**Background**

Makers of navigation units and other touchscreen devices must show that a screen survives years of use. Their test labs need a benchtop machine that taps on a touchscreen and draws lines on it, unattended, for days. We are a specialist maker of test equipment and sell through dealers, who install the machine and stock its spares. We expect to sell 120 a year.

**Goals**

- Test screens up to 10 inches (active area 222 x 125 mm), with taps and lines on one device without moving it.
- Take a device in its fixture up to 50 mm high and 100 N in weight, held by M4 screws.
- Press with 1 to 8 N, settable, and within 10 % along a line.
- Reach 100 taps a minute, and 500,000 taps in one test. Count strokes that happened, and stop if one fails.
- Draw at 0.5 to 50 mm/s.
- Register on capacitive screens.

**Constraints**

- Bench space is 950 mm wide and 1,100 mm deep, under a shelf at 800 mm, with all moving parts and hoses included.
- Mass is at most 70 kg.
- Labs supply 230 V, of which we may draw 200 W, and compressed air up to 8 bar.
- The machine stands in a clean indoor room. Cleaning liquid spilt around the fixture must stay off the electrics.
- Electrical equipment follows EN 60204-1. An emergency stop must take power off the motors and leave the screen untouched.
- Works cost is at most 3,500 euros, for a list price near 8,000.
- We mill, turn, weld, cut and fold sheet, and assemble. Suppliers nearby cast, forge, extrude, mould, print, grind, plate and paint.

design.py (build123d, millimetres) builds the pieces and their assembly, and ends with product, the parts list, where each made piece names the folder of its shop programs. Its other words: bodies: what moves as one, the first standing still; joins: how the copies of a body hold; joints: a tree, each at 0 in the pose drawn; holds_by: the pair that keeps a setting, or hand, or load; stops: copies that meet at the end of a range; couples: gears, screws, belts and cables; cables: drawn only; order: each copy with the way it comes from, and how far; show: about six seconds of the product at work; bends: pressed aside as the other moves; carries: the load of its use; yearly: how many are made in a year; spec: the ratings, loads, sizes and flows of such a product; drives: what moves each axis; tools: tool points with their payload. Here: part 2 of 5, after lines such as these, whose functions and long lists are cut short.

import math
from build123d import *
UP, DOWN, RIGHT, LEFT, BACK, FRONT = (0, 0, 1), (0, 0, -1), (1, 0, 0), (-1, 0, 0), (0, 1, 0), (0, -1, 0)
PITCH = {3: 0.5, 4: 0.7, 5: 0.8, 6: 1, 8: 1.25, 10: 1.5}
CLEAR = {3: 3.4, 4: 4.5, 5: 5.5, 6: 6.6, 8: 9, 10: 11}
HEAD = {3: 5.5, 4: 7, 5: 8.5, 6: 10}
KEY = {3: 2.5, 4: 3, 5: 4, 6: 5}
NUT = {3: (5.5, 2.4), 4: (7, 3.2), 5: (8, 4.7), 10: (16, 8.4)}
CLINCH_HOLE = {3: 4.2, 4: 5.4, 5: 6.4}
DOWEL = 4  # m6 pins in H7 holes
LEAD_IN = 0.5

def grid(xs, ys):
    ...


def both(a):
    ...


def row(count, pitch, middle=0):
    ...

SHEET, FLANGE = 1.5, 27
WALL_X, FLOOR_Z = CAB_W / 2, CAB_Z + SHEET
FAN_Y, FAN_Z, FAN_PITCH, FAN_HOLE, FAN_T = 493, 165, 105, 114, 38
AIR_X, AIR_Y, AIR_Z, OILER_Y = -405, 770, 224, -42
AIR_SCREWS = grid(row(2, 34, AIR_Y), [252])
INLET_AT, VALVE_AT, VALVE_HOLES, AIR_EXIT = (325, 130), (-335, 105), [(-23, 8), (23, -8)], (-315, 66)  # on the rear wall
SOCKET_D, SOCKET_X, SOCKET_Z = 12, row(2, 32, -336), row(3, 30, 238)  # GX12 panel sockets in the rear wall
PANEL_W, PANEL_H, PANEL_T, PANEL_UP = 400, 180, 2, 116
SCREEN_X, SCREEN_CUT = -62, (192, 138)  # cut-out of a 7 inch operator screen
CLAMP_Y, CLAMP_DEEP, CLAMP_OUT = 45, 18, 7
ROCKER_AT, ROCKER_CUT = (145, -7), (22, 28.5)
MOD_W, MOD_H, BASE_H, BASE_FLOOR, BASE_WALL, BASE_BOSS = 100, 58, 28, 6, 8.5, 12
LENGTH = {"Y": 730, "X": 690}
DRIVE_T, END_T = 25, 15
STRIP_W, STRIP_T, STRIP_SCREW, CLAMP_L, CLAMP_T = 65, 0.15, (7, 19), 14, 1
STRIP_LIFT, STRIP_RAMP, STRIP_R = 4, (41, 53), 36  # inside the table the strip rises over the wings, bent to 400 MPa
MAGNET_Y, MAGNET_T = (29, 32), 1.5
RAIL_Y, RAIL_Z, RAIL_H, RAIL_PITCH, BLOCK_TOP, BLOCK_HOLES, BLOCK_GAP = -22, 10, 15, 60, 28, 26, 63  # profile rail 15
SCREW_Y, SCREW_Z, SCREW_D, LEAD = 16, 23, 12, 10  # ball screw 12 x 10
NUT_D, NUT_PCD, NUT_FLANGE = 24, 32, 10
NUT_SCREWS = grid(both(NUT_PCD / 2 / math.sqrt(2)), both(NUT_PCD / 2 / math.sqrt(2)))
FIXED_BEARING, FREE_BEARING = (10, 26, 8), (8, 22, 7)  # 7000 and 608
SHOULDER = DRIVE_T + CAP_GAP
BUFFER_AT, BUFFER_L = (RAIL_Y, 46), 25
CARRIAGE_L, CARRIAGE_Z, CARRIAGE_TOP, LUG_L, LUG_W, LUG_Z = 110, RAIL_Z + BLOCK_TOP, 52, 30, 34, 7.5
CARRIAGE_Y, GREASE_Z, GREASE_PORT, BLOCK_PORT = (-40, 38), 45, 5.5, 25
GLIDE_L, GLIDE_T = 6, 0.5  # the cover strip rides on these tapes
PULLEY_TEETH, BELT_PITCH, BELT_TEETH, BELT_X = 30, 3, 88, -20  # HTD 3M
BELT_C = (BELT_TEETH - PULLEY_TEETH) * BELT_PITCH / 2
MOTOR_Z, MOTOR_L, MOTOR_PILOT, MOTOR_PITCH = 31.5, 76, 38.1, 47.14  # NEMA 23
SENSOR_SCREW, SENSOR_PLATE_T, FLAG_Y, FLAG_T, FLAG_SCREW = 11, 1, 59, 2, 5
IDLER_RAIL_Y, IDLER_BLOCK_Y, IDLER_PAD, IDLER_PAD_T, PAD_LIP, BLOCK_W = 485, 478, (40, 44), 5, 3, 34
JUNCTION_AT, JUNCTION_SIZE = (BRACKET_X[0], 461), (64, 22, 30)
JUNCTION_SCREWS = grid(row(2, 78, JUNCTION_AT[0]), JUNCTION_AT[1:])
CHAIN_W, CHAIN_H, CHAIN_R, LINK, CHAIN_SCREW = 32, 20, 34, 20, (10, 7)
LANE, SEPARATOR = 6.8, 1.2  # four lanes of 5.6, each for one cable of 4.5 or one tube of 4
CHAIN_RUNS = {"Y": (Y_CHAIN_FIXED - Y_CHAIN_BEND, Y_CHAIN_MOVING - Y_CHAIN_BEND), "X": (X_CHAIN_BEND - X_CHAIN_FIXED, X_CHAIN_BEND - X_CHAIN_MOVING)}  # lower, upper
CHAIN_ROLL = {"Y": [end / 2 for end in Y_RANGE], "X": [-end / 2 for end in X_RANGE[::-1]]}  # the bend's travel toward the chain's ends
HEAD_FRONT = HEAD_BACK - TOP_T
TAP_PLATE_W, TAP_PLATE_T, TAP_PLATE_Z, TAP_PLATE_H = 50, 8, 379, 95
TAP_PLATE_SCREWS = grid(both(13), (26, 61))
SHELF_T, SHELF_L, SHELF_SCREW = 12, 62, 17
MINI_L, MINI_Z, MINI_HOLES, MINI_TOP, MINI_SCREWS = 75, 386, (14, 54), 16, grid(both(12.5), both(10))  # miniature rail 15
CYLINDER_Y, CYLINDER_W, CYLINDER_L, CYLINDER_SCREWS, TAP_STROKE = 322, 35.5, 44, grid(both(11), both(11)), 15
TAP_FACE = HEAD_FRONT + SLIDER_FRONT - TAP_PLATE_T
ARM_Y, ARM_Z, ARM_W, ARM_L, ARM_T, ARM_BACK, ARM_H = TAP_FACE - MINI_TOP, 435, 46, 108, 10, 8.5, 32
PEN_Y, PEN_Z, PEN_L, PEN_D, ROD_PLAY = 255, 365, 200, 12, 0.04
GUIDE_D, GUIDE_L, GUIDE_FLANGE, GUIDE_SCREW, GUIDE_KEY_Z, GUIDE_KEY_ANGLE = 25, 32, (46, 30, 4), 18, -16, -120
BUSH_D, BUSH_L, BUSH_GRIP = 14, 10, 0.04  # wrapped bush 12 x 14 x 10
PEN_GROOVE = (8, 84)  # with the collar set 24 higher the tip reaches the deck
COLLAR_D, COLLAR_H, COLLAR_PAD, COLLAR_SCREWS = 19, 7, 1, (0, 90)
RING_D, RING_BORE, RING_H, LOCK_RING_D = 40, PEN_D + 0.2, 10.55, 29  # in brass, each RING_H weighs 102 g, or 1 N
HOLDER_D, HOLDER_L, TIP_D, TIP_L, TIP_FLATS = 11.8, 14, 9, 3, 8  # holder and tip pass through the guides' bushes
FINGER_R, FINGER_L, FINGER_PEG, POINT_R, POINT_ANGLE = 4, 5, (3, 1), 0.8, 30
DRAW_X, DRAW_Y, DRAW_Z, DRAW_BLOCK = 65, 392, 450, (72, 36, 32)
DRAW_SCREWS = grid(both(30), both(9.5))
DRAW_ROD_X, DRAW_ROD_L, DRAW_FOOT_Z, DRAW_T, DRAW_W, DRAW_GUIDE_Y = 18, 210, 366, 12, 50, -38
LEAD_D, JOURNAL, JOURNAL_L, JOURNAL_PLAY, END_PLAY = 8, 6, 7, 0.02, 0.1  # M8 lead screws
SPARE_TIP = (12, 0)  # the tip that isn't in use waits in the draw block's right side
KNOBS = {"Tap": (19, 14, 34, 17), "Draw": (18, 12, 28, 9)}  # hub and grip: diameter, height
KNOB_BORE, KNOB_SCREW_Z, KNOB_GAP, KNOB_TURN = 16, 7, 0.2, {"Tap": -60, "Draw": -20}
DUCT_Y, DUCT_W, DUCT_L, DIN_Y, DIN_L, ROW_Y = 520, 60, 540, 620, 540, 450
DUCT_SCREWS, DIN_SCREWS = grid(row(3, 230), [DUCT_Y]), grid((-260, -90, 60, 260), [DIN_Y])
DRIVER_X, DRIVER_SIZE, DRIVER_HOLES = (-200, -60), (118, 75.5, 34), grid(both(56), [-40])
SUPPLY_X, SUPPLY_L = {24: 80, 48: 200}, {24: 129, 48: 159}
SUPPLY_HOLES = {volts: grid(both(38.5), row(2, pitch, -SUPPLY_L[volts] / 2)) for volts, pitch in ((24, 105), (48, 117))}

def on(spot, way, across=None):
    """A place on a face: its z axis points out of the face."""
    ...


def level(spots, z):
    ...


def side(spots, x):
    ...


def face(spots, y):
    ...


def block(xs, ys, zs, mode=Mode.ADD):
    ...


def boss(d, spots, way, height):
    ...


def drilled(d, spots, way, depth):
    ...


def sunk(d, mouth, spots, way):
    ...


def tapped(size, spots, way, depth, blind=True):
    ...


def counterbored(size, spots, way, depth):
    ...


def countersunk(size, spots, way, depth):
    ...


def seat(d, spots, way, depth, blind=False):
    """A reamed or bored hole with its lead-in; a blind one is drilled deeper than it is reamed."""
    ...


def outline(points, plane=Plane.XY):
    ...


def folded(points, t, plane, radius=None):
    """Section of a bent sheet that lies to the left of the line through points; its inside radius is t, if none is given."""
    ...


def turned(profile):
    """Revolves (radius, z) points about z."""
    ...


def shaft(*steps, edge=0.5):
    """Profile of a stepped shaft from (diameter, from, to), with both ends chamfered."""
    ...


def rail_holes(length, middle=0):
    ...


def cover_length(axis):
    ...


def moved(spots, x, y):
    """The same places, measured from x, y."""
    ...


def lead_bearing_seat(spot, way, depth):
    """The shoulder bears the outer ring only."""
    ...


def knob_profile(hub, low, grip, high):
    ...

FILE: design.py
def knob(station):
    """The grip is knurled."""
    hub = KNOBS[station][0]
    with BuildPart() as part:
        turned(knob_profile(*KNOBS[station]))
        seat(JOURNAL, [(0, 0, 0)], DOWN, KNOB_BORE, blind=True)
        tapped(4, [(0, -hub / 2, KNOB_SCREW_Z)], FRONT, hub / 2, blind=False)
    return part.part


def make_tap_knob():
    return knob("Tap")


def make_draw_knob():
    return knob("Draw")


SHELF_Z = TAP_PLATE_Z + TAP_PLATE_H - SHELF_T


def make_tap_plate():
    with BuildPart() as plate:
        block(both(TAP_PLATE_W / 2), (-TAP_PLATE_T, 0), (0, TAP_PLATE_H))
        counterbored(4, face(TAP_PLATE_SCREWS, -TAP_PLATE_T), FRONT, TAP_PLATE_T)
        tapped(3, face(grid([0], [MINI_Z - TAP_PLATE_Z + z for z in MINI_HOLES]), -TAP_PLATE_T), FRONT, TAP_PLATE_T, blind=False)
        counterbored(4, face(grid(both(SHELF_SCREW), [TAP_PLATE_H - SHELF_T / 2]), 0), BACK, TAP_PLATE_T)
    return plate.part


def make_cylinder_shelf():
    y = CYLINDER_Y - TAP_FACE
    with BuildPart() as shelf:
        block(both(TAP_PLATE_W / 2), (-SHELF_L, 0), (0, SHELF_T))
        drilled(14, [(0, y, 0)], DOWN, SHELF_T)
        counterbored(5, level(moved(CYLINDER_SCREWS, 0, -y), 0), DOWN, SHELF_T)
        tapped(4, face(grid(both(SHELF_SCREW), [SHELF_T / 2]), 0), BACK, 10)
    return shelf.part


def guide_seat(y, top, depth):
    seat(GUIDE_D, [(0, y, top)], UP, depth)
    tapped(3, level(grid(both(GUIDE_SCREW), [y]), top), UP, depth, blind=False)


def make_tap_arm():
    y = PEN_Y - ARM_Y
    with BuildPart() as arm:
        block(both(ARM_W / 2), (-ARM_L, 0), both(ARM_T / 2))
        block(both(ARM_W / 2), (-ARM_BACK, 0), both(ARM_H / 2))
        drilled(CLEAR[3], face(MINI_SCREWS, 0), BACK, ARM_BACK)
        drilled(CLEAR[6], [(0, CYLINDER_Y - ARM_Y, ARM_T / 2)], UP, ARM_T)
        guide_seat(y, ARM_T / 2, ARM_T)
        tapped(4, [(0, -ARM_L, 0)], FRONT, ARM_L + y, blind=False)
    return arm.part


GUIDE_OD = GUIDE_D - 0.04
GUIDE_OIL = [(-60, -14), (180, -19)]  # angle and height


def radial(angle):
    return Vector(1, 0, 0).rotate(Axis.Z, angle)


def on_guide(angle, z):
    return radial(angle) * (GUIDE_OD / 2) + Vector(0, 0, z)


KEY_SEAT = on_guide(GUIDE_KEY_ANGLE, GUIDE_KEY_Z)  # driven home on its head, the key screw stops 0.5 short of the groove's floor


def make_pen_guide():
    long, wide, thick = GUIDE_FLANGE
    with BuildPart() as guide:
        turned([(0, -GUIDE_L), (GUIDE_OD / 2 - 0.5, -GUIDE_L), (GUIDE_OD / 2, 0.5 - GUIDE_L), (GUIDE_OD / 2, 0), (long / 2, 0), (long / 2, thick), (0, thick)])
        block(both(long), both(wide / 2), both(2 * GUIDE_L), Mode.INTERSECT)
        seat(BUSH_D, [(0, 0, -GUIDE_L)], DOWN, GUIDE_L + thick)
        sunk(BUSH_D, BUSH_D + 2 * LEAD_IN, [(0, 0, thick)], UP)
        countersunk(3, level(grid(both(GUIDE_SCREW), [0]), thick), UP, thick)
        for angle, z in GUIDE_OIL:
            drilled(3.4, [on_guide(angle, z)], radial(angle), GUIDE_D / 2)
        tapped(3, [KEY_SEAT], radial(GUIDE_KEY_ANGLE), GUIDE_D / 2, blind=False)
        sunk(3, 2.24 * 3, [KEY_SEAT], radial(GUIDE_KEY_ANGLE))
    return guide.part


PEN_THREAD, PEN_STUD, GROOVE_W, GROOVE_FLOOR = 5, 9, 4.2, 4


def make_pen_rod():
    """With collar, holder and tip it weighs 70 g. Its bushes couple it to the earthed machine with over 100 pF, like a finger."""
    with BuildPart() as rod:
        turned(shaft((PEN_D - ROD_PLAY, 0, PEN_L)))
        tapped(PEN_THREAD, [(0, 0, 0)], DOWN, PEN_STUD + 3)
        with BuildSketch(Plane.YZ.offset(GROOVE_FLOOR)):
            with Locations((0, sum(PEN_GROOVE) / 2)):
                SlotCenterToCenter(PEN_GROOVE[1] - PEN_GROOVE[0], GROOVE_W, rotation=90)
        extrude(amount=PEN_D / 2, mode=Mode.SUBTRACT)
    return rod.part


def clamp_ring(d):
    """Is held on the pen rod by its set screws."""
    with BuildPart() as ring:
        turned(shaft((d, 0, COLLAR_H)))
        drilled(PEN_D, [(0, 0, 0)], DOWN, COLLAR_H)
        for angle in COLLAR_SCREWS:
            tapped(3, [radial(angle) * (d / 2) + Vector(0, 0, COLLAR_H / 2)], radial(angle), d / 2, blind=False)
    return ring.part


def make_pen_collar():
    """Rests on the guide, and carries the ring weights."""
    return clamp_ring(COLLAR_D)


def make_lock_ring():
    """Its 32 g bring the bare pen to 1 N, and it clamps the other ring weights on the collar."""
    return clamp_ring(LOCK_RING_D)


def ring_weight(newtons):
    """Slides over the rod; at 40 across it clears the draw block by 2."""
    with BuildPart() as ring:
        turned(shaft((RING_D, 0, newtons * RING_H)))
        drilled(RING_BORE, [(0, 0, 0)], DOWN, newtons * RING_H)
    return ring.part


def make_small_ring_weight():
    return ring_weight(1)


def make_middle_ring_weight():
    return ring_weight(2)


def make_large_ring_weight():
    return ring_weight(4)


HOLDER_BODY = [(TIP_D / 2, -HOLDER_L), (HOLDER_D / 2, 2 - HOLDER_L), (HOLDER_D / 2, -2), (4.8, 0)]
TIP_STUD, RELIEF = 7, 2


def stud(size, length, edge):
    """Profile of a thread that rises from a shoulder at z = 0, with its relief."""
    root = size / 2 - 0.75 * PITCH[size]
    return [(root, 0), (root, RELIEF), (size / 2, RELIEF), (size / 2, length - edge), (size / 2 - edge, length), (0, length)]


def make_tip_holder():
    with BuildPart() as holder:
        turned([(0, -HOLDER_L), *HOLDER_BODY, *stud(PEN_THREAD, PEN_STUD, 0.6)])
        tapped(4, [(0, 0, -HOLDER_L)], DOWN, TIP_STUD + 2)
    return holder.part


def make_stylus_tip():
    """Carries the silicone finger for tapping, and is tightened by its flats."""
    peg, reach = FINGER_PEG[0] / 2, TIP_L + FINGER_PEG[1]
    with BuildPart() as tip:
        turned([(0, -reach), (peg, -reach), (peg, -TIP_L), (TIP_D / 2, -TIP_L), (TIP_D / 2, 0), *stud(4, TIP_STUD, 0.5)])
        block(both(TIP_D), both(TIP_FLATS / 2), both(2 * TIP_STUD), Mode.INTERSECT)
    return tip.part


POINT_END = -TIP_L - FINGER_L
POINT_START = (POINT_R * math.cos(math.radians(POINT_ANGLE)), POINT_END + POINT_R * (1 - math.sin(math.radians(POINT_ANGLE))))
POINT_CONE = [(POINT_START[0] - (TIP_L + POINT_START[1]) * math.tan(math.radians(POINT_ANGLE)), -TIP_L), (TIP_D / 2, -TIP_L)]


def make_drawing_tip():
    """The acetal point that draws lines, in place of the finger."""
    with BuildPart() as tip:
        with BuildSketch(Plane.XZ):
            with BuildLine():
                Polyline(POINT_START, *POINT_CONE, (TIP_D / 2, 0), *stud(4, TIP_STUD, 0.5), (0, POINT_END))
                RadiusArc((0, POINT_END), POINT_START, -POINT_R)
            make_face()
        revolve(axis=Axis.Z)
    return tip.part


def make_draw_block():
    wide, deep, high = DRAW_BLOCK
    back = HEAD_FRONT - DRAW_Y
    rods = grid(both(DRAW_ROD_X), [0])
    with BuildPart() as part:
        block(both(wide / 2), (back - deep, back), both(high / 2))
        seat(BUSH_D, level(rods, high / 2), UP, high)
        sunk(BUSH_D, BUSH_D + 2 * LEAD_IN, level(rods, -high / 2), DOWN)
        tapped(LEAD_D, [(0, 0, high / 2)], UP, 20, blind=False)
        drilled(CLEAR[LEAD_D], [(0, 0, -high / 2)], DOWN, high - 20)
        counterbored(4, face(DRAW_SCREWS, back - deep), FRONT, deep)
        drilled(3.4, [(-wide / 2, 0, 0)], LEFT, wide / 2 - DRAW_ROD_X)  # oil hole
        tapped(4, side([SPARE_TIP], wide / 2), RIGHT, TIP_STUD + 2)
    return part.part


def make_draw_top():
    with BuildPart() as top:
        block(both(DRAW_W / 2), both(10), (0, DRAW_T))
        counterbored(5, level(grid(both(DRAW_ROD_X), [0]), DRAW_T), UP, DRAW_T)
        lead_bearing_seat((0, 0, 0), DOWN, DRAW_T)
    return top.part


def make_draw_foot():
    with BuildPart() as foot:
        block(both(DRAW_W / 2), (DRAW_GUIDE_Y - 18, 12), (0, DRAW_T))
        counterbored(5, level(grid(both(DRAW_ROD_X), [0]), 0), DOWN, DRAW_T)
        lead_bearing_seat((0, 0, DRAW_T), UP, DRAW_T)
        guide_seat(DRAW_GUIDE_Y, DRAW_T, DRAW_T)
    return foot.part


ROD_THREAD = 11


def make_guide_rod():
    with BuildPart() as rod:
        turned(shaft((PEN_D - ROD_PLAY, 0, DRAW_ROD_L)))
        tapped(5, [(0, 0, 0)], DOWN, ROD_THREAD)
        tapped(5, [(0, 0, DRAW_ROD_L)], UP, ROD_THREAD)
    return rod.part


# ---------------------------------------------------------------- standard parts

def hexagon(flats, z0, z1, mode=Mode.ADD):
    with BuildSketch(Plane.XY.offset(z0)) as sketch:
        RegularPolygon(flats / 2, 6, major_radius=False)
    extrude(sketch.sketch, amount=z1 - z0, mode=mode)


def shank(size, length):
    return [(0, -length), (0.38 * size, -length), (size / 2, 0.12 * size - length)]


def make_cap_screw(size, length):
    r = HEAD[size] / 2
    with BuildPart() as screw:
        turned(shank(size, length) + [(size / 2, 0), (r, 0), (r, 0.9 * size), (0.9 * r, size), (0, size)])
        hexagon(KEY[size], 0.45 * size, size, Mode.SUBTRACT)
    return screw.part


def make_pan_screw(size, length):
    r, high = {3: (2.8, 2.4), 4: (4, 3.1)}[size]
    with BuildPart() as screw:
        turned(shank(size, length) + [(size / 2, 0), (r, 0), (r, 0.45 * high), (0.85 * r, 0.8 * high), (0.58 * r, high), (0, high)])
        block(both(r / 2), both(r / 8), (0.4 * high, high), Mode.SUBTRACT)
        block(both(r / 8), both(r / 2), (0.4 * high, high), Mode.SUBTRACT)
    return screw.part


def make_flat_screw(size, length):
    with BuildPart() as screw:
        turned(shank(size, length) + [(size / 2, -0.62 * size), (1.12 * size, 0), (0, 0)])
        hexagon({3: 2, 4: 2.5, 5: 3}[size], -0.44 * size, 0, Mode.SUBTRACT)
    return screw.part


def make_set_screw(size, length):
    with BuildPart() as screw:
        turned(shank(size, length) + [(size / 2, 0), (0, 0)])
        hexagon(size / 2, -0.49 * size, 0, Mode.SUBTRACT)
    return screw.part


def make_nut(size):
    flats, high = NUT[size]
    with BuildPart() as nut:
        hexagon(flats, 0, high)
        drilled(size, [(0, 0, 0)], DOWN, high)
    return nut.part


def make_nylon_nut():
    with BuildPart() as nut:
        hexagon(NUT[4][0], 0, NUT[4][1])
        turned([(0, NUT[4][1]), (3.3, NUT[4][1]), (2.8, 5), (0, 5)])
        drilled(4, [(0, 0, 0)], DOWN, 5)
    return nut.part


def make_weld_nut():
    with BuildPart() as nut:
        hexagon(17, 0, 8)
        drilled(10, [(0, 0, 0)], DOWN, 8)
    return nut.part


LOCK_SCREW = (0, 8, 4)


def make_lock_nut():
    with BuildPart() as nut:
        hexagon(16, 0, 8)
        drilled(10, [(0, 0, 0)], DOWN, 8)
        drilled(3, [LOCK_SCREW], BACK, 8)
    return nut.part


def make_ring(bore, outside, high):
    with BuildPart() as ring:
        turned([(bore / 2, 0), (outside / 2, 0), (outside / 2, high), (bore / 2, high)])
    return ring.part


def make_clinch_nut(size):
    (r, high), neck = {3: (3.15, 1.5), 4: (3.95, 2), 5: (4.35, 2)}[size], CLINCH_HOLE[size] / 2
    with BuildPart() as nut:
        turned([(size / 2, -0.9), (neck, -0.9), (neck, 0), (r, 0), (r, high), (size / 2, high)])
    return nut.part


def make_pin(d, length):
    with BuildPart() as pin:
        turned(shaft((d, 0, length), edge=d / 10))
    return pin.part


def make_spring_pin():
    with BuildPart() as pin:
        turned([(1.2, -16), (1.6, -16), (2, -15.25), (2, -0.75), (1.6, 0), (1.2, 0)])
        block(both(0.24), (-DOWEL, 0), (-16, 0), Mode.SUBTRACT)
    return pin.part


STUD_FLANGE = 1


def make_weld_stud():
    with BuildPart() as weld_stud:
        turned(shaft((6.5, 0, STUD_FLANGE), (5, STUD_FLANGE, 12), edge=0.3))
    return weld_stud.part


POST_STUD, POST_UNDERCUT = 8, 1.5 * PITCH[4]


def make_buffer_post(length):
    with BuildPart() as post:
        turned(shaft((8.26, 0, length), edge=0.56))
        with BuildSketch():
            RegularPolygon(3.5, 6, major_radius=False, rotation=30)
        extrude(amount=length, mode=Mode.INTERSECT)
        drilled(4, [(0, 0, length)], UP, POST_STUD)
        turned(shank(4, POST_STUD) + [(2, -POST_UNDERCUT), (1.55, -POST_UNDERCUT), (1.55, 0), (0, 0)])
    return post.part


def make_glide_tape():
    with BuildPart() as tape:
        block((-GLIDE_L, 0), both(STRIP_W / 2), (0, GLIDE_T))
    return tape.part


def make_square_nut():
    with BuildPart() as nut:
        block(both(2.75), both(2.75), (0, 1.8))
        drilled(3, [(0, 0, 0)], DOWN, 1.8)
    return nut.part


def make_grommet(hole, bore, panel):
    r, lip = hole / 2, hole / 2 + 2
    with BuildPart() as grommet:
        turned([(bore / 2, -1.5), (lip, -1.5), (lip, 0), (r, 0), (r, panel), (lip, panel), (lip, panel + 1.5), (bore / 2, panel + 1.5)])
    return grommet.part


SOCKET_FRONT, SOCKET_BACK, PLUG_END = 9.5, 10, 35


def contacts(pins, z):
    return [radial(360 * k / pins) * 2.7 + Vector(0, 0, z) for k in range(pins)]


def make_socket(pins):
    """Its flange lies behind the wall, at z = 0."""
    with BuildPart() as socket:
        turned(shaft((8, -SOCKET_BACK, -6.5), (SOCKET_D, -6.5, -2), (15, -2, 0), (SOCKET_D, 0, SOCKET_FRONT), edge=0.3))
        drilled(9.6, [(0, 0, SOCKET_FRONT)], UP, SOCKET_FRONT - 1)
        block(both(0.6), (4, 5), (1, SOCKET_FRONT))  # key
        boss(1, contacts(pins, 1), UP, 6)
    return socket.part


def make_socket_nut():
    with BuildPart() as nut:
        hexagon(14, 0, 2)
        drilled(SOCKET_D, [(0, 0, 0)], DOWN, 2)
    return nut.part


def make_cable_plug(pins):
    with BuildPart() as plug:
        turned([(0, 1), (4.35, 1), (4.65, 1.3), (4.65, SOCKET_FRONT), (SOCKET_D / 2, SOCKET_FRONT), (SOCKET_D / 2, 4.5), (7.5, 4.5), (7.5, 13), (6.5, 13), (6.5, 26),
                (4.5, 28), (4.5, PLUG_END), (0, PLUG_END)])
        block(both(0.75), (3.85, 5), (1, SOCKET_FRONT), Mode.SUBTRACT)
        drilled(1.05, contacts(pins, 1), DOWN, 7)
    return plug.part


def make_junction_box():
    long, deep, high = JUNCTION_SIZE
    with BuildPart() as box:
        block(both(long / 2), (0, deep), both(high / 2))
        fillet(box.edges().filter_by(Axis.Y), 3)
        block(both(long / 2 + 13), (0, 2), both(8))
        drilled(CLEAR[4], face(moved(JUNCTION_SCREWS, *JUNCTION_AT), 0), FRONT, 2)
    return box.part


CLIP_AXIS = 5


def make_cable_clip(d):
    """Holds two cables that run along x."""
    with BuildPart() as clip:
        block(both(10), both(d + 3), (0, 1.5))
        block(both(4), both(d + 2), (1.5, CLIP_AXIS + d / 2 + 1))
        drilled(d, side(grid(row(2, d + 1), [CLIP_AXIS]), 4), RIGHT, 8)
        for y in row(2, d + 1):
            block(both(4), row(2, 0.7 * d, y), (CLIP_AXIS, CLIP_AXIS + d), Mode.SUBTRACT)
    return clip.part


def make_buffer():
    with BuildPart() as buffer:
        turned(shaft((4, -8, 0), (12, 0, BUFFER_L)))
    return buffer.part


FLOAT_CASE, FLOAT_L = 20, 30


def make_floating_joint_case():
    with BuildPart() as case:
        hexagon(12, 0, FLOAT_CASE)
        drilled(6, [(0, 0, 0)], DOWN, 12)
        drilled(10, [(0, 0, FLOAT_CASE - 2.5)], UP, 3.5)
        drilled(7, [(0, 0, FLOAT_CASE)], UP, 2.5)
    return case.part


def make_floating_joint_stud():
    """Its head shifts 0.75 each way in the case, so the rail alone guides the arm."""
    with BuildPart() as joint:
        turned(shaft((8.5, FLOAT_CASE - 6, FLOAT_CASE - 2.5), (5.5, FLOAT_CASE - 2.5, FLOAT_L), (6, FLOAT_L, FLOAT_L + 8)))
        hexagon(10, FLOAT_L - 6, FLOAT_L)
    return joint.part


def make_finger():
    """About 12 N/mm: it cushions the landing of the weighted pen."""
    with BuildPart() as finger:
        boss(2 * FINGER_R, [(0, 0, 0)], DOWN, FINGER_L)
        fillet(finger.edges().group_by(Axis.Z)[0], FINGER_R - 0.5)
        drilled(FINGER_PEG[0] + 0.05, [(0, 0, 0)], UP, FINGER_PEG[1])
    return finger.part


def make_funnel_nipple():
    with BuildPart() as nipple:
        turned(shank(4, 4) + [(2, 0), (0, 0)])
        hexagon(6, 0, 2.5)
        sunk(1.2, 4, [(0, 0, 2.5)], UP)
        drilled(1.2, [(0, 0, 2.5)], UP, 6.5)
    return nipple.part


def make_o_ring():
    with BuildPart() as ring:
        Torus(2.25, 0.75)
    return ring.part


def make_magnet_strip(axis):
    with BuildPart() as strip:
        block(both(cover_length(axis) / 2 - 1), MAGNET_Y, (MOD_H - MAGNET_T, MOD_H))
    return strip.part


def make_cover_strip(axis, at):
    """Lies on the magnets of both side covers and closes the slot between them."""
    near, far = STRIP_RAMP
    line = [(0, 0), (at - far, 0), (at - near, STRIP_LIFT), (at + near, STRIP_LIFT), (at + far, 0), (LENGTH[axis], 0)]
    with BuildPart() as strip:
        extrude(folded(line, STRIP_T, Plane.XZ, STRIP_R), amount=STRIP_W / 2, both=True)
        drilled(CLEAR[3], level(grid((STRIP_SCREW[0], LENGTH[axis] - STRIP_SCREW[0]), both(STRIP_SCREW[1])), STRIP_T), UP, STRIP_T)
    return strip.part


def make_foot_base():
    with BuildPart() as base:
        turned([(0, 0), (22, 0), (23, 1), (23, 10), (13, 22), (10, 23), (5, 23), (5, 12), (0, 12)])
    return base.part


def make_foot_stud():
    with BuildPart() as stud:
        turned(shaft((10, 12, 76)))
        hexagon(13, 23, 29)
    return stud.part


# ---------------------------------------------------------------- bought drive parts

def rail_section(high, waist, play=0):
    half = [(7.5 + play, 0), (7.5 + play, 0.45 * high), (waist / 2 + play, 0.55 * high), (waist / 2 + play, 0.7 * high), (7.5 + play, 0.8 * high), (7.5 + play, high + play)]
    return outline(half + [(-y, z) for y, z in half[::-1]], Plane.YZ)


def make_rail(length):
    holes = level(grid(rail_holes(length), [0]), RAIL_H)
    with BuildPart() as rail:
        extrude(rail_section(RAIL_H, 11), amount=length / 2, both=True)
        drilled(CLEAR[4], holes, UP, RAIL_H)
        drilled(7.5, holes, UP, 5.3)
    return rail.part


def make_rail_block():
    with BuildPart() as carriage:
        block(both(19.7), both(BLOCK_W / 2), (4.3, BLOCK_TOP))
        extrude(rail_section(RAIL_H, 11, 0.05), amount=40, both=True, mode=Mode.SUBTRACT)
        drilled(4, level(grid(row(2, BLOCK_HOLES), row(2, BLOCK_HOLES)), BLOCK_TOP), UP, 5)
    return carriage.part


END_PORT = (-30.7, 0, 22.5)


def make_rail_block_caps():
    with BuildPart() as caps:
        for way in (-1, 1):
            block((way * 19.7, way * 30.7), both(16.5), (4.3, BLOCK_TOP - 1))
        extrude(rail_section(RAIL_H, 11, 0.05), amount=40, both=True, mode=Mode.SUBTRACT)
        ports = level(grid(both(BLOCK_PORT), [0]), BLOCK_TOP - 1)  # top grease ports with seats for O-rings; those in use are pierced
        drilled(6, ports, UP, 0.2)
        drilled(1.5, ports, UP, 4)
        drilled(4, [END_PORT], LEFT, 4)  # blind until it is pierced
    return caps.part


def make_rail_block_nipple():
    with BuildPart() as nipple:
        hexagon(6, 0, 2)
        turned(shank(4, 3) + [(2, 2), (1.5, 2), (1.5, 3), (2.2, 4), (1.2, 5.5), (0, 5.5)])
    return nipple.part


def make_mini_rail():
    holes = level(grid(MINI_HOLES, [0]), 10)
    with BuildPart() as rail:
        extrude(rail_section(10, 12.6), amount=MINI_L, dir=RIGHT)
        drilled(3.5, holes, UP, 10)
        drilled(6, holes, UP, 4.5)
    return rail.part


def make_mini_block():
    with BuildPart() as carriage:
        block(both(13.35), both(16), (4, MINI_TOP))
        extrude(rail_section(10, 12.6, 0.05), amount=30, both=True, mode=Mode.SUBTRACT)
        drilled(3, [(z, x, MINI_TOP) for x, z in MINI_SCREWS], UP, 4)
    return carriage.part


def make_mini_block_caps():
    with BuildPart() as caps:
        for way in (-1, 1):
            block((way * 13.35, way * 21.05), both(16), (4, MINI_TOP - 0.5))
        extrude(rail_section(10, 12.6, 0.05), amount=30, both=True, mode=Mode.SUBTRACT)
    return caps.part


def screw_length(axis):
    return LENGTH[axis] - END_T + 1 - SHOULDER


def make_ball_screw(axis):
    """Ends machined for the fixed pair, lock nut and pulley, and for the floating bearing and its circlip."""
    top = screw_length(axis)
    clip = top + FREE_BEARING[2]
    with BuildPart() as screw:
        turned(shaft((8, -60, -36), (10, -36, 0), (SCREW_D, 0, top), (8, top, clip), (7.6, clip, clip + 0.9), (8, clip + 0.9, clip + 3)))
        block(both(4), (3.5, 4), (-60, -46), Mode.SUBTRACT)
    return screw.part


def make_ball_nut():
    with BuildPart() as nut:
        turned([(SCREW_D / 2, -NUT_FLANGE), (20, -NUT_FLANGE), (20, 0), (NUT_D / 2 - 0.01, 0), (NUT_D / 2 - 0.01, LUG_L), (SCREW_D / 2, LUG_L)])
        block(both(20), both(15), both(50), Mode.INTERSECT)
        drilled(CLEAR[4], level(NUT_SCREWS, 0), UP, NUT_FLANGE)
        drilled(2.5, [(0, NUT_D / 2, LUG_L / 2)], BACK, NUT_D / 2)  # grease hole
    return nut.part


def make_circlip():
    with BuildPart() as clip:
        turned([(3.8, 0), (5.5, 0), (5.5, 0.8), (3.8, 0.8)])
        block(both(0.6), (0, 6), (0, 1), Mode.SUBTRACT)
    return clip.part


MOTOR_SOCKET, SOCKET_W, SOCKET_DEPTH, PLUG_L, PLUG_BARB = 36, 15, 6, 8, 0.5


def plug_section(x, width):
    """Four poles in a row; two cut corners key the plug."""
    z, half = 6 - MOTOR_L, width / 2
    return outline([(-half, z - 3.5), (half, z - 3.5), (half, z + 1.5), (half - 2, z + 3.5), (2 - half, z + 3.5), (-half, z + 1.5)], Plane.YZ.offset(x))


def make_motor_plug():
    with BuildPart() as plug:
        extrude(plug_section(MOTOR_SOCKET - SOCKET_DEPTH, SOCKET_W - 0.1), amount=SOCKET_DEPTH + PLUG_L, dir=RIGHT)
        for way in (-1, 1):  # snap barbs
            barb = [(MOTOR_SOCKET - 5.5, way * (SOCKET_W / 2 - 0.1)), (MOTOR_SOCKET - 2, way * (SOCKET_W / 2 + PLUG_BARB)), (MOTOR_SOCKET - 2, way * (SOCKET_W / 2 - 0.1))]
            extrude(outline(barb, Plane.XY.offset(5 - MOTOR_L)), amount=1.5, both=True)
    return plug.part


def motor_stack(z0, z1):
    with BuildSketch(Plane.XY.offset(z0)) as sketch:
        Rectangle(56.4, 56.4)
        with GridLocations(MOTOR_PITCH + 6, MOTOR_PITCH + 6, 2, 2):
            RectangleRounded(15.6, 15.6, 4.8, mode=Mode.SUBTRACT)
    extrude(sketch.sketch, amount=z1 - z0)


def make_motor_caps():
    with BuildPart() as caps:
        block(both(28.2), both(28.2), (-5, 0))
        fillet(caps.edges().filter_by(Axis.Z), 4)
        drilled(5.1, level(grid(row(2, MOTOR_PITCH), row(2, MOTOR_PITCH)), 0), UP, 5)
        boss(MOTOR_PILOT, [(0, 0, 0)], UP, 1.6)
        motor_stack(-9, -5)
        motor_stack(-MOTOR_L, 11 - MOTOR_L)
        drilled(8.1, [(0, 0, 1.6)], UP, MOTOR_L - 2)
        block((28, MOTOR_SOCKET), both(9), (1 - MOTOR_L, 11 - MOTOR_L))
        extrude(plug_section(MOTOR_SOCKET, SOCKET_W), amount=SOCKET_DEPTH, dir=LEFT, mode=Mode.SUBTRACT)
        block((MOTOR_SOCKET - SOCKET_DEPTH, MOTOR_SOCKET - 2), both(9), row(2, 3.4, 5 - MOTOR_L), Mode.SUBTRACT)  # windows for the plug's barbs
    return caps.part


def make_motor_stator():
    with BuildPart() as stator:
        motor_stack(11 - MOTOR_L, -9)
        drilled(36, [(0, 0, -9)], UP, MOTOR_L - 20)
    return stator.part


def make_motor_rotor():
    with BuildPart() as rotor:
        turned(shaft((8, 4 - MOTOR_L, 11.5 - MOTOR_L), (35.4, 11.5 - MOTOR_L, -9.5), (8, -9.5, 21)))
        block(both(4), (3.5, 4), (4, 21), Mode.SUBTRACT)
    return rotor.part


PULLEY_R = PULLEY_TEETH * BELT_PITCH / (2 * math.pi)
PULLEY_MIDDLE, PULLEY_SCREW_Z = 13.85, 3.75


def make_pulley():
    with BuildPart() as pulley:
        turned([(4, 0), (10, 0), (10, 7.5), (16, 7.5), (16, 8.7), (13.94, 8.7), (13.94, 19), (16, 19), (16, 20.2), (4, 20.2)])
        with BuildSketch(Plane.XY.offset(8.7)):
            with PolarLocations(14.2, PULLEY_TEETH, start_angle=90):
                SlotOverall(3.1, 2)
        extrude(amount=10.3, mode=Mode.SUBTRACT)
        drilled(4, [(10, 0, PULLEY_SCREW_Z)], RIGHT, 10)
        drilled(4, [(0, 10, PULLEY_SCREW_Z)], BACK, 10)
    return pulley.part


def make_belt():
    span, wrap = round(BELT_C / BELT_PITCH), PULLEY_TEETH // 2
    teeth = [Location((x, y, 0), 90 * y / abs(y)) for x, y in grid([k * BELT_PITCH for k in range(1, span)], both(PULLEY_R))]
    for x, start in ((0, 90), (BELT_C, -90)):
        teeth += [Pos(x, 0) * Rot(0, 0, start + 180 * k / wrap) * Pos(PULLEY_R, 0) for k in range(wrap + 1)]
    with BuildPart() as belt:
        with BuildSketch(Plane.XY.offset(-4.5)):
            with Locations((BELT_C / 2, 0)):
                SlotCenterToCenter(BELT_C, 2 * PULLEY_R + 1.6)
                SlotCenterToCenter(BELT_C, 2 * PULLEY_R - 0.76, mode=Mode.SUBTRACT)
            with Locations(*teeth):
                Polygon((0, -0.85), (0, 0.85), (-0.9, 0.85), (-1.45, 0.35), (-1.45, -0.35), (-0.9, -0.85), align=None)
        extrude(amount=9)
    return belt.part


def make_sensor():
    """Slotted photo sensor; z points away from the module's wall."""
    with BuildPart() as sensor:
        block(both(16), both(5), (SENSOR_PLATE_T, 3))
        block(both(6.5), (-3, 25), (SENSOR_PLATE_T, 17))
        block(both(7), (14, 25), (7.5, 12.5), Mode.SUBTRACT)
        drilled(CLEAR[3], level(grid(both(SENSOR_SCREW), [0]), 3), UP, 3)
    return sensor.part

# The lower run of a chain lies still, its bend travels half as far as its moving end, and the upper run grows with it.

def chain_links(section, seams, bracket=None, open_end=None):
    """Hollow links along section(inset), with three separators, and an end bracket at x, z."""
    inner = both(CHAIN_W / 2 - 3)
    with BuildPart() as chain:
        extrude(section(0), amount=CHAIN_W / 2, both=True)
        for y in row(4, LANE):
            extrude(section(3).moved(Pos(0, y, 0)), amount=(LANE - SEPARATOR) / 2, both=True, mode=Mode.SUBTRACT)
        with Locations(*seams):  # gaps between the cross bars
            Box(4, CHAIN_W - 6, CHAIN_H + 2, mode=Mode.SUBTRACT)
        with Locations(*[seam * Pos(0, y, 0) for seam in seams for y in both(CHAIN_W / 2)]):  # joints of the side plates
            Box(1, 1.6, CHAIN_H + 2, mode=Mode.SUBTRACT)
        if bracket:
            x, z = bracket
            block((x - 6, x + 6), inner, (z - CHAIN_H / 2 + 3, z + CHAIN_H / 2), Mode.SUBTRACT)
            countersunk(4, level(grid([x], both(CHAIN_SCREW[1])), z - CHAIN_H / 2 + 3), UP, 3)
        if open_end:
            block((open_end - CHAIN_SCREW[0] - 6, open_end), inner, (CHAIN_R - CHAIN_H / 2, CHAIN_R), Mode.SUBTRACT)
    return chain.part


def straight_links(start, end, z, **ends):
    """The chain's bend is at the origin, and both runs point along +x."""
    def section(inset):
        return outline(grid([start], both(CHAIN_H / 2 - inset)) + grid([end], both(inset - CHAIN_H / 2)), Plane.XZ.shift_origin((0, 0, z)))

    last = ends["bracket"][0] - LINK / 2 if "bracket" in ends else end - LINK
    return chain_links(section, [Pos(x, 0, z) for x in range(0, round(last), LINK) if x > start + 2], **ends)


def shortest_upper_run(axis):
    return CHAIN_RUNS[axis][1] + CHAIN_ROLL[axis][0]


def make_chain_run(axis):
    """The links that never leave the floor."""
    end = CHAIN_RUNS[axis][0]
    return straight_links(CHAIN_ROLL[axis][1], end, -CHAIN_R, bracket=(end - CHAIN_SCREW[0] - LINK, -CHAIN_R))


def make_chain_end(axis):
    """The links at the moving end that never enter the bend."""
    end = CHAIN_RUNS[axis][1]
    return straight_links(end - shortest_upper_run(axis), end, CHAIN_R, bracket=(end - CHAIN_SCREW[0], CHAIN_R))


def make_chain_span(axis):
    """A length of the upper run between these and the bend."""
    return straight_links(0, shortest_upper_run(axis), CHAIN_R, open_end=shortest_upper_run(axis))


def make_chain_loop(axis):
    """The bend, with the links on either side of it."""
    def section(inset):
        with BuildSketch(Plane.XZ) as sketch:
            Circle(CHAIN_R + CHAIN_H / 2 - inset)
            Circle(CHAIN_R - CHAIN_H / 2 + inset, mode=Mode.SUBTRACT)
            Rectangle(100, 100, align=(Align.MIN, Align.CENTER), mode=Mode.SUBTRACT)
            for length, z in runs:
                with Locations((0, z)):
                    Rectangle(length, CHAIN_H - 2 * inset, align=(Align.MIN, Align.CENTER))
        return sketch.sketch

    runs = ((CHAIN_ROLL[axis][1] - CHAIN_ROLL[axis][0], -CHAIN_R), (shortest_upper_run(axis), CHAIN_R))
    seams = [Pos(x, 0, z) for length, z in runs for x in range(0, round(length) - LINK, LINK)] + [Rot(0, -angle, 0) * Pos(0, 0, CHAIN_R) for angle in (36, 72, 108, 144)]
    return chain_links(section, seams, open_end=shortest_upper_run(axis))


# ---------------------------------------------------------------- bought air parts

CYLINDER_PORTS = (7, CYLINDER_L - 7)
REED_Y, REED_L, REED_LEAD, REED_SCREW = CYLINDER_W / 2 - 1.6, 22, (0, 6, 8), (0, 1.15, -8)
REEDS = [(-5, REED_Y, 14.5 + TAP_STROKE), (5, REED_Y, 14.5)]  # beside the piston's magnet: pen up, pen down
SUPPLY_TUBE, WORK_TUBE = 6, 4


def make_cylinder_body():
    """The rod leaves the face z = 0 downward; the ports face -x."""
    with BuildPart() as body:
        block(both(CYLINDER_W / 2), both(CYLINDER_W / 2), (0, CYLINDER_L))
        chamfer(body.edges().filter_by(Axis.Z), 2.5)
        drilled(20, [(0, 0, 10)], DOWN, TAP_STROKE + 9)
        drilled(10.05, [(0, 0, 0)], DOWN, 10)
        drilled(5, level(CYLINDER_SCREWS, 0), DOWN, 11)
        drilled(4.2, level(CYLINDER_SCREWS, 0), DOWN, CYLINDER_L)
        drilled(5, side(grid([0], CYLINDER_PORTS), -CYLINDER_W / 2), LEFT, 4.5)
        drilled(4, [(x, y, 0) for x, y, _ in REEDS], DOWN, CYLINDER_L)  # C-slots for the reed switches
    return body.part


def make_reed_switch():
    """Slides into a C-slot of 4, where its own screw clamps it."""
    with BuildPart() as switch:
        turned(shaft((4, -REED_L / 2, REED_L / 2), edge=0.3))
        block(both(1.1), (0, REED_LEAD[1]), row(2, 5, REED_LEAD[2]))
        drilled(2, [(0, 2, REED_SCREW[2])], BACK, 4)
    return switch.part


def make_cylinder_rod():
    with BuildPart() as rod:
        turned(shaft((10, -4, 10 + TAP_STROKE), (19.9, 10 + TAP_STROKE, 19 + TAP_STROKE), edge=0.3))
        drilled(6, [(0, 0, -4)], DOWN, 10)
    return rod.part


def make_flow_control_needle():
    with BuildPart() as needle:
        turned(shaft((5, -4, 0), (8, 0, 4), (6, 4, 16), (4, 16, 25), (8, 25, 29), edge=0.4))
        hexagon(8, 16, 19)
    return needle.part


def make_flow_control_elbow():
    with BuildPart() as elbow:
        boss(11, [(0, 0, 4)], UP, 12)
        boss(10.5, [(0, 0, 10)], RIGHT, 17)
        boss(11.5, [(17, 0, 10)], RIGHT, 3)
        drilled(6, [(0, 0, 4)], DOWN, 12)
        drilled(WORK_TUBE, [(20, 0, 10)], RIGHT, 12)
    return elbow.part


def make_fitting(thread):
    with BuildPart() as fitting:
        turned(shaft((thread, -7, 0), (12, 0, 16)))
        hexagon(14 if thread > 10 else 12.5, 0, 7)
        drilled(6, [(0, 0, 16)], UP, 13)
        drilled(4, [(0, 0, 16)], UP, 23)
    return fitting.part


G1_8, G1_4 = 9.73, 13.16  # ISO 228 pipe threads
ELBOWS = {WORK_TUBE: (10.5, 13, 18.5), SUPPLY_TUBE: (12.8, 14, 21)}  # body, height of the tube's axis, reach


def make_elbow(tube):
    body, high, reach = ELBOWS[tube]
    with BuildPart() as elbow:
        turned(shaft((G1_8, -6, 0), (body - 1, 0, high + body / 2 + 1)))
        hexagon(13, 0, 5)
        boss(body, [(0, 0, high)], RIGHT, reach)
        drilled(tube, [(reach, 0, high)], RIGHT, reach - 4)
        drilled(3, [(reach, 0, high)], RIGHT, reach)
        drilled(4, [(0, 0, -6)], DOWN, high + 8)
    return elbow.part


def make_silencer():
    with BuildPart() as silencer:
        turned([(0, -6), (G1_8 / 2, -6), (G1_8 / 2, 0), (5.5, 0), (5.5, 4), (3.5, 15), (0, 15)])
        hexagon(12, 0, 4)
    return silencer.part


def make_air_plug():
    with BuildPart() as plug:
        turned(shaft((G1_4, -7, 0), (13, 0, 14), (9.5, 14, 18), (13, 18, 21), (11, 21, 28)))
        hexagon(14, 0, 7)
        drilled(6, [(0, 0, 28)], UP, 35)
    return plug.part


VALVE_OUT, VALVE_EXHAUST, VALVE_HALF, VALVE_Z = both(9.5), both(16), 13.5, 9


def make_valve_body():
    with BuildPart() as valve:
        block(both(30), both(VALVE_HALF), (0, 2 * VALVE_Z))
        drilled(G1_8, face(grid(VALVE_OUT, [VALVE_Z]), VALVE_HALF), BACK, 8)
        drilled(G1_8, face(grid((0, *VALVE_EXHAUST), [VALVE_Z]), -VALVE_HALF), FRONT, 8)
        drilled(3.3, level(VALVE_HOLES, 0), DOWN, 2 * VALVE_Z)
    return valve.part


def make_valve_coil():
    with BuildPart() as coil:
        block((30, 42), both(VALVE_HALF), (0, 2 * VALVE_Z))
        block((42, 68), (-VALVE_HALF - 20, VALVE_HALF), (0, 2 * VALVE_Z))
        boss(12, [(68, 0, VALVE_Z)], RIGHT, 8)
    return coil.part


AIR_HALF, AIR_GAP, BOWLS = 20, -WALL_X - AIR_X, level(grid([0], (0, OILER_Y)), -24)


def make_air_unit():
    """Filter regulator and lubricator in line along y, on their wall bracket."""
    with BuildPart() as unit:
        block(both(AIR_HALF), both(AIR_HALF), (-24, 14))
        block(both(AIR_HALF), (OILER_Y - AIR_HALF, OILER_Y + AIR_HALF), (-24, 14))
        chamfer(unit.edges().filter_by(Axis.Z), 5)
        boss(24, [(0, 0, 0)], FRONT, -OILER_Y)
        boss(32, [(0, 0, 14)], UP, 12)
        turned([(0, 26), (13, 26), (13, 36), (15, 36), (14, 69), (13, 70), (0, 70)])
        boss(4, [(0, OILER_Y, 14)], UP, 22)
        boss(16, [(0, OILER_Y, 36)], UP, 14)
        boss(14, [(-AIR_HALF, 0, 4)], LEFT, 7)
        boss(42, [(-AIR_HALF - 7, 0, 4)], LEFT, 22)
        drilled(34, [(-AIR_HALF - 29, 0, 4)], LEFT, 1.5)  # the gauge's rim holds its dial
        drilled(37, [(-AIR_HALF - 28.5, 0, 4)], LEFT, 1)
        block((AIR_HALF, AIR_GAP), both(14), (-6, 14))
        block((AIR_GAP - 2, AIR_GAP), both(25), (-8, 36))
        drilled(CLEAR[4], side(moved(AIR_SCREWS, AIR_Y, AIR_Z), AIR_GAP), RIGHT, 2)
        drilled(30, BOWLS, DOWN, 9)
        drilled(G1_4, [(0, AIR_HALF, 0)], BACK, 9)
        drilled(G1_4, [(0, OILER_Y - AIR_HALF, 0)], FRONT, 9)
        drilled(6, [(0, AIR_HALF, 0)], BACK, 2 * AIR_HALF - OILER_Y)
    return unit.part


def make_air_bowl():
    with BuildPart() as bowl:
        turned([(13, 8), (13, -48), (4, -60), (0, -60), (0, -70), (4, -70), (5, -63), (17, -50), (17, 0), (15, 0), (15, 8)])
    return bowl.part


# ---------------------------------------------------------------- bought electrics

def make_fan_frame():
    with BuildPart() as frame:
        with BuildSketch(Plane.XY, Plane.XY.offset(FAN_T - 5)):
            RectangleRounded(120, 120, 6)
        extrude(amount=5)
        boss(119.6, [(0, 0, 0)], UP, FAN_T)
        drilled(115.6, [(0, 0, 0)], DOWN, FAN_T)
        boss(54, [(0, 0, 0)], UP, 4.5)
        block(both(59), both(2.3), (0, 4.5))
        block(both(2.3), both(59), (0, 4.5))
        boss(3, [(0, 0, 4.5)], UP, 20)
        drilled(4.3, level(grid(row(2, FAN_PITCH), row(2, FAN_PITCH)), 0), DOWN, FAN_T)
    return frame.part


def make_fan_rotor():
    with BuildPart() as rotor:
        boss(54, [(0, 0, 4.6)], UP, 31)
        with Locations(*[Rot(0, 0, 72 * k) * Pos(39, 0, 20) * Rot(38, 0, 0) for k in range(5)]):
            Box(34, 42, 1.6)
        with Locations((0, 0, 20)):
            Cylinder(56, FAN_T, mode=Mode.INTERSECT)
        drilled(3.05, [(0, 0, 4.6)], DOWN, 21)
    return rotor.part


GUARD_WIRE = 1.6


def make_fan_guard():
    corner = FAN_PITCH / math.sqrt(2)
    with BuildPart() as guard:
        with Locations((0, 0, 1.3 * GUARD_WIRE)):
            for r in range(10, 59, 8):
                Torus(r, GUARD_WIRE / 2)
        with Locations(*[Rot(0, 0, angle) * Pos(0, 0, GUARD_WIRE / 2) for angle in (45, 135)]):
            Box(2 * corner, 2.4, GUARD_WIRE)
        eyes = level(grid(row(2, FAN_PITCH), row(2, FAN_PITCH)), 0)
        boss(8, eyes, UP, GUARD_WIRE)
        drilled(CLEAR[4], eyes, DOWN, GUARD_WIRE)
    return guard.part


SCREEN_DEEP = 30


def make_screen_case():
    with BuildPart() as case:
        with BuildSketch():
            RectangleRounded(200, 146, 4)
        extrude(amount=7)
        chamfer(case.edges().group_by(Axis.Z)[-1], 2)
        block(both(SCREEN_CUT[0] / 2 - 0.5), both(SCREEN_CUT[1] / 2 - 0.5), (-SCREEN_DEEP, 0))
        block(both(91), both(61), (6, 7), Mode.SUBTRACT)
        with Locations(*level(grid(both(SCREEN_CUT[0] / 2 - 0.5), both(CLAMP_Y)), -CLAMP_DEEP - 2)):  # slots for the clamps
            Box(8, 12, 4, mode=Mode.SUBTRACT)
    return case.part


def make_screen_foil():
    with BuildPart() as foil:
        block(both(91), both(61), (6, 6.8))
        block(both(77.5), both(43.5), (6, 7), Mode.SUBTRACT)
    return foil.part


def make_screen_glass():
    with BuildPart() as glass:
        block(both(77.5), both(43.5), (6, 6.8))
    return glass.part


def make_screen_clamp():
    """Hooks in the screen's side; its screw bears on the back of the panel."""
    with BuildPart() as clamp:
        block((-4, CLAMP_OUT + 5), both(6), (-CLAMP_DEEP - 4, -CLAMP_DEEP))
        drilled(4, [(CLAMP_OUT, 0, -CLAMP_DEEP)], UP, 4)
    return clamp.part


def make_stop_body():
    with BuildPart() as body:
        turned([(0, -PANEL_T - 12), (11, -PANEL_T - 12), (11, 0), (14.75, 0), (14.75, 11), (12, 11), (12, 20), (9, 20), (9, 6), (0, 6)])
    return body.part


def make_stop_head():
    with BuildPart() as head:
        turned([(0, 11), (8.9, 11), (8.9, 25), (13, 25), (13, 20), (20, 20), (20, 35), (0, 35)])
        fillet(head.edges().group_by(Axis.Z)[-1], 6)
    return head.part


def make_stop_contacts():
    with BuildPart() as contacts:
        block(both(15), both(20), (-47, -PANEL_T - 8))
        drilled(22, [(0, 0, -PANEL_T - 8)], UP, 4)
    return contacts.part


def make_rocker_housing():
    wide, long = ROCKER_CUT
    with BuildPart() as housing:
        block(both(12.5), both(15.5), (0, 2.2))
        block(both(wide / 2 - 0.1), both(long / 2 - 0.1), (-17, 0))
        for way in (-1, 1):  # snap barbs
            extrude(outline([(way * (long / 2 - 0.1), -PANEL_T), (way * (long / 2 + 0.5), -PANEL_T), (way * (long / 2 - 0.1), -10)], Plane.YZ), amount=4, both=True)
        block(both(9.5), both(12), (-2, 2.2), Mode.SUBTRACT)
        for x, y in grid(both(5.5), both(5)):
            block((x - 3.15, x + 3.15), (y - 0.4, y + 0.4), (-26, -17))
    return housing.part


def make_rocker():
    with BuildPart() as rocker:
        extrude(outline([(-11.8, -2), (11.8, -2), (11.8, 3.5), (0, 4.2), (-11.8, 7)], Plane.YZ), amount=9.3, both=True)
    return rocker.part


def make_inlet():
    with BuildPart() as inlet:
        block(both(15.5), both(18), (0, 3))
        block(both(13.6), both(15.8), (-22, 0))
        chamfer(inlet.edges().filter_by(Axis.Z), 1)
        for way in (-1, 1):  # snap barbs
            extrude(outline([(way * 13.6, -SHEET), (way * 14.25, -SHEET), (way * 13.6, -10)], Plane.XZ), amount=4, both=True)
        extrude(outline([(-12, -3), (12, -3), (12, 8), (7, 13), (-7, 13), (-12, 8)], Plane.XY.offset(3)), amount=17, dir=DOWN, mode=Mode.SUBTRACT)
        block(both(11), (-14, -7), (3, 4))  # fuse drawer
        for x, y in ((-7, 3), (7, 3), (0, 7)):
            block((x - 1, x + 1), (y - 2, y + 2), (-31, 0))
    return inlet.part


TAG_T, TAG_L, TAG_AXIS, SPRING_WASHER_T = 0.8, 20, 2.5, 1.2


def make_earth_lug():
    with BuildPart() as lug:
        boss(10, [(0, 0, 0)], UP, TAG_T)
        block(both(2), (4, 11), (0, TAG_T))
        boss(5, [(0, TAG_L, TAG_AXIS)], FRONT, 10)
        drilled(5.3, [(0, 0, 0)], DOWN, 1)
    return lug.part


def make_din_rail():
    half = [(13.5, 0), (13.5, 6.5), (17.5, 6.5), (17.5, 7.5), (12.5, 7.5), (12.5, 1)]  # EN 60715, 35 x 7.5
    with BuildPart() as rail:
        extrude(outline(half + [(-y, z) for y, z in half[::-1]], Plane.YZ), amount=DIN_L / 2, both=True)
        drilled(CLEAR[4], [(x, 0, 0) for x, _ in DIN_SCREWS], DOWN, 1)
    return rail.part


DIN_HALF = 43


def make_din_unit(wide, high, terminals):
    """A case that snaps on the DIN rail, with a row of screw terminals on each shoulder."""
    foot = [(17.2, 4.5), (16.9, 6.5), (17.6, 6.5), (17.6, 7.5)]
    half = [(DIN_HALF, 4.5), (DIN_HALF, 54), (23, 54), (23, high)]
    section = half + [(-y, z) for y, z in half[::-1]] + [(-y, z) for y, z in foot] + foot[::-1]
    with BuildPart() as unit:
        extrude(outline(section, Plane.YZ), amount=wide / 2, both=True)
        drilled(5, level(grid(row(terminals, wide / terminals), both(33)), 54), UP, 5)
    return unit.part


def make_duct():
    with BuildPart() as duct:
        block(both(DUCT_L / 2), both(DUCT_W / 2), (0, 60))
        block(both(DUCT_L / 2), both(DUCT_W / 2 - 1.5), (2, 60), Mode.SUBTRACT)
        with Locations(*level(grid(row(27, 20), [0]), 38)):
            Box(10, DUCT_W, 60, mode=Mode.SUBTRACT)
        for ys in ((-DUCT_W / 2, 0.7 - DUCT_W / 2), (DUCT_W / 2 - 0.7, DUCT_W / 2)):  # grooves for the lid
            block(both(DUCT_L / 2), ys, (52, 54), Mode.SUBTRACT)
        drilled(CLEAR[4], [(x, 0, 0) for x, _ in DUCT_SCREWS], DOWN, 2)
    return duct.part


def make_duct_lid():
    half = [(DUCT_W / 2 + out, z) for out, z in ((1.2, 61.2), (1.2, 52), (0.2, 52), (-0.5, 54), (0, 54), (0, 60))]
    with BuildPart() as lid:
        extrude(outline([(-y, z) for y, z in half[::-1]] + half, Plane.YZ), amount=DUCT_L / 2, both=True)
    return lid.part


def make_driver():
    long, wide, high = DRIVER_SIZE
    with BuildPart() as driver:
        block(both(long / 2), (-wide, -10), (0, 3))
        block(both(long / 2 - 8), (-wide, -10), (3, high))
        with Locations(*level(grid(row(12, 8), [-wide / 2 - 5]), high)):  # cooling ribs
            Box(4, wide - 10, 12, mode=Mode.SUBTRACT)
        drilled(CLEAR[4], level(DRIVER_HOLES, 3), UP, 3)
    return driver.part


def make_driver_plugs():
    with BuildPart() as plugs:
        block((-50, -20), (-10, 0), (11, 25))
        block((12, 48), (-10, 0), (11, 25))
    return plugs.part


def make_supply(volts):
    length = SUPPLY_L[volts]
    with BuildPart() as supply:
        block(both(48.5), (-length, -17), (0, 30))
        block(both(48.5), (-17, 0), (0, 6))
        block(both(34), (-14, 0), (6, 22))
        drilled(6, level(grid(row(7, 9.5), [-7]), 22), UP, 3)
        with Locations(*level(grid(row(9, 9), [-length / 2 - 8]), 30)):  # vents
            Box(3, length - 50, 2, mode=Mode.SUBTRACT)
        drilled(3, level(SUPPLY_HOLES[volts], 0), DOWN, 3)
    return supply.part


# ---------------------------------------------------------------- where each copy stands, and how it gets there

PLACES, JOINS, BENDS = {}, [], []
BODIES = {body: [] for body in ("frame", "bridge", "head", "y screw", "y rotor", "x screw", "x rotor", "tap slide", "tap knob", "tap arm", "pen", "draw slide", "draw knob", "stop", "rocker",
                                "y chain bend", "y chain front span", "y chain rear span", "x chain bend")}
WORLD = Location()


def place(piece, body, *spots):
    """Notes copies of a piece on a body, and gives their names."""
    known = PLACES.setdefault(piece, [])
    names = [f"{piece}-{len(known) + k + 1}" for k in range(len(spots))]
    known += spots
    BODIES[body] += names
    return names


def point(frame, spot):
    return [round(v, 3) for v in (frame * Pos(spot)).position]


def heading(frame, way):
    return [round(v, 5) + 0 for v in (frame * Pos(way)).position - frame.position]


def put(names, way=UP, travel=60, frame=WORLD):
    return {"put": names, "from": heading(frame, way), "travel": travel}


def group(name, steps, way=UP, travel=100, frame=WORLD):
    return [{"group": name, "steps": steps}, put(["@" + name], way, travel, frame)]


def fit(piece, body, spots, way, frame=WORLD, travel=None):
    """Screws, nuts or pins at spots on a face, put in against way."""
    length = float(piece.rpartition("x")[2]) if piece.rpartition("x")[2].isdigit() else 12
    return put(place(piece, body, *[frame * on(spot, way) for spot in spots]), way, travel or length + 2, frame)


def join(names, other, kind):
    JOINS.extend([name, other[0], kind] for name in names)


def locked(step, host):
    join(step["put"], host, "glue")
    return step


def clinch(size, sheet, spots, way, frame=WORLD, body="frame"):
    step = fit(f"Clinch nut M{size}", body, spots, way, frame)
    join(step["put"], sheet, "press")
    return step


def dowel(piece, body, host, spots, frame=WORLD, way=UP):
    step = fit(piece, body, spots, way, frame)
    join(step["put"], host, "press")
    return step


def earthed(stud_frame, z, turns=(0,)):
    """Lugs on an earth stud from the height z up, under a spring washer and a nut."""
    top = z + TAG_T * len(turns)
    return [*[put(place("Earth lug", "frame", stud_frame * Pos(0, 0, z + TAG_T * k) * Rot(0, 0, turn)), UP, 20, stud_frame) for k, turn in enumerate(turns)],
            fit("Spring washer", "frame", [(0, 0, top)], UP, stud_frame, 20), fit("Nut M5", "frame", [(0, 0, top + SPRING_WASHER_T)], UP, stud_frame, 20)]


def welded_studs(plate, *frames):
    names = place("Weld stud", "frame", *frames)
    join(names, plate, "weld")  # by capacitor discharge, before coating: it leaves no mark outside
    return put(names, UP, 20, frames[0])


def clips(piece, body, host, spots, way, along):
    names = place(piece, body, *[on(spot, way, along) for spot in spots])
    join(names, host, "glue")  # self-adhesive
    return put(names, way, 100)


def rail_block(body, frame):
    return place("Rail block", body, frame) + place("Rail block caps", body, frame)


def rail_screws(body, frame, holes):
    return fit("Cap screw M4x16", body, level(grid(holes, [0]), RAIL_H - 5.3), UP, frame)
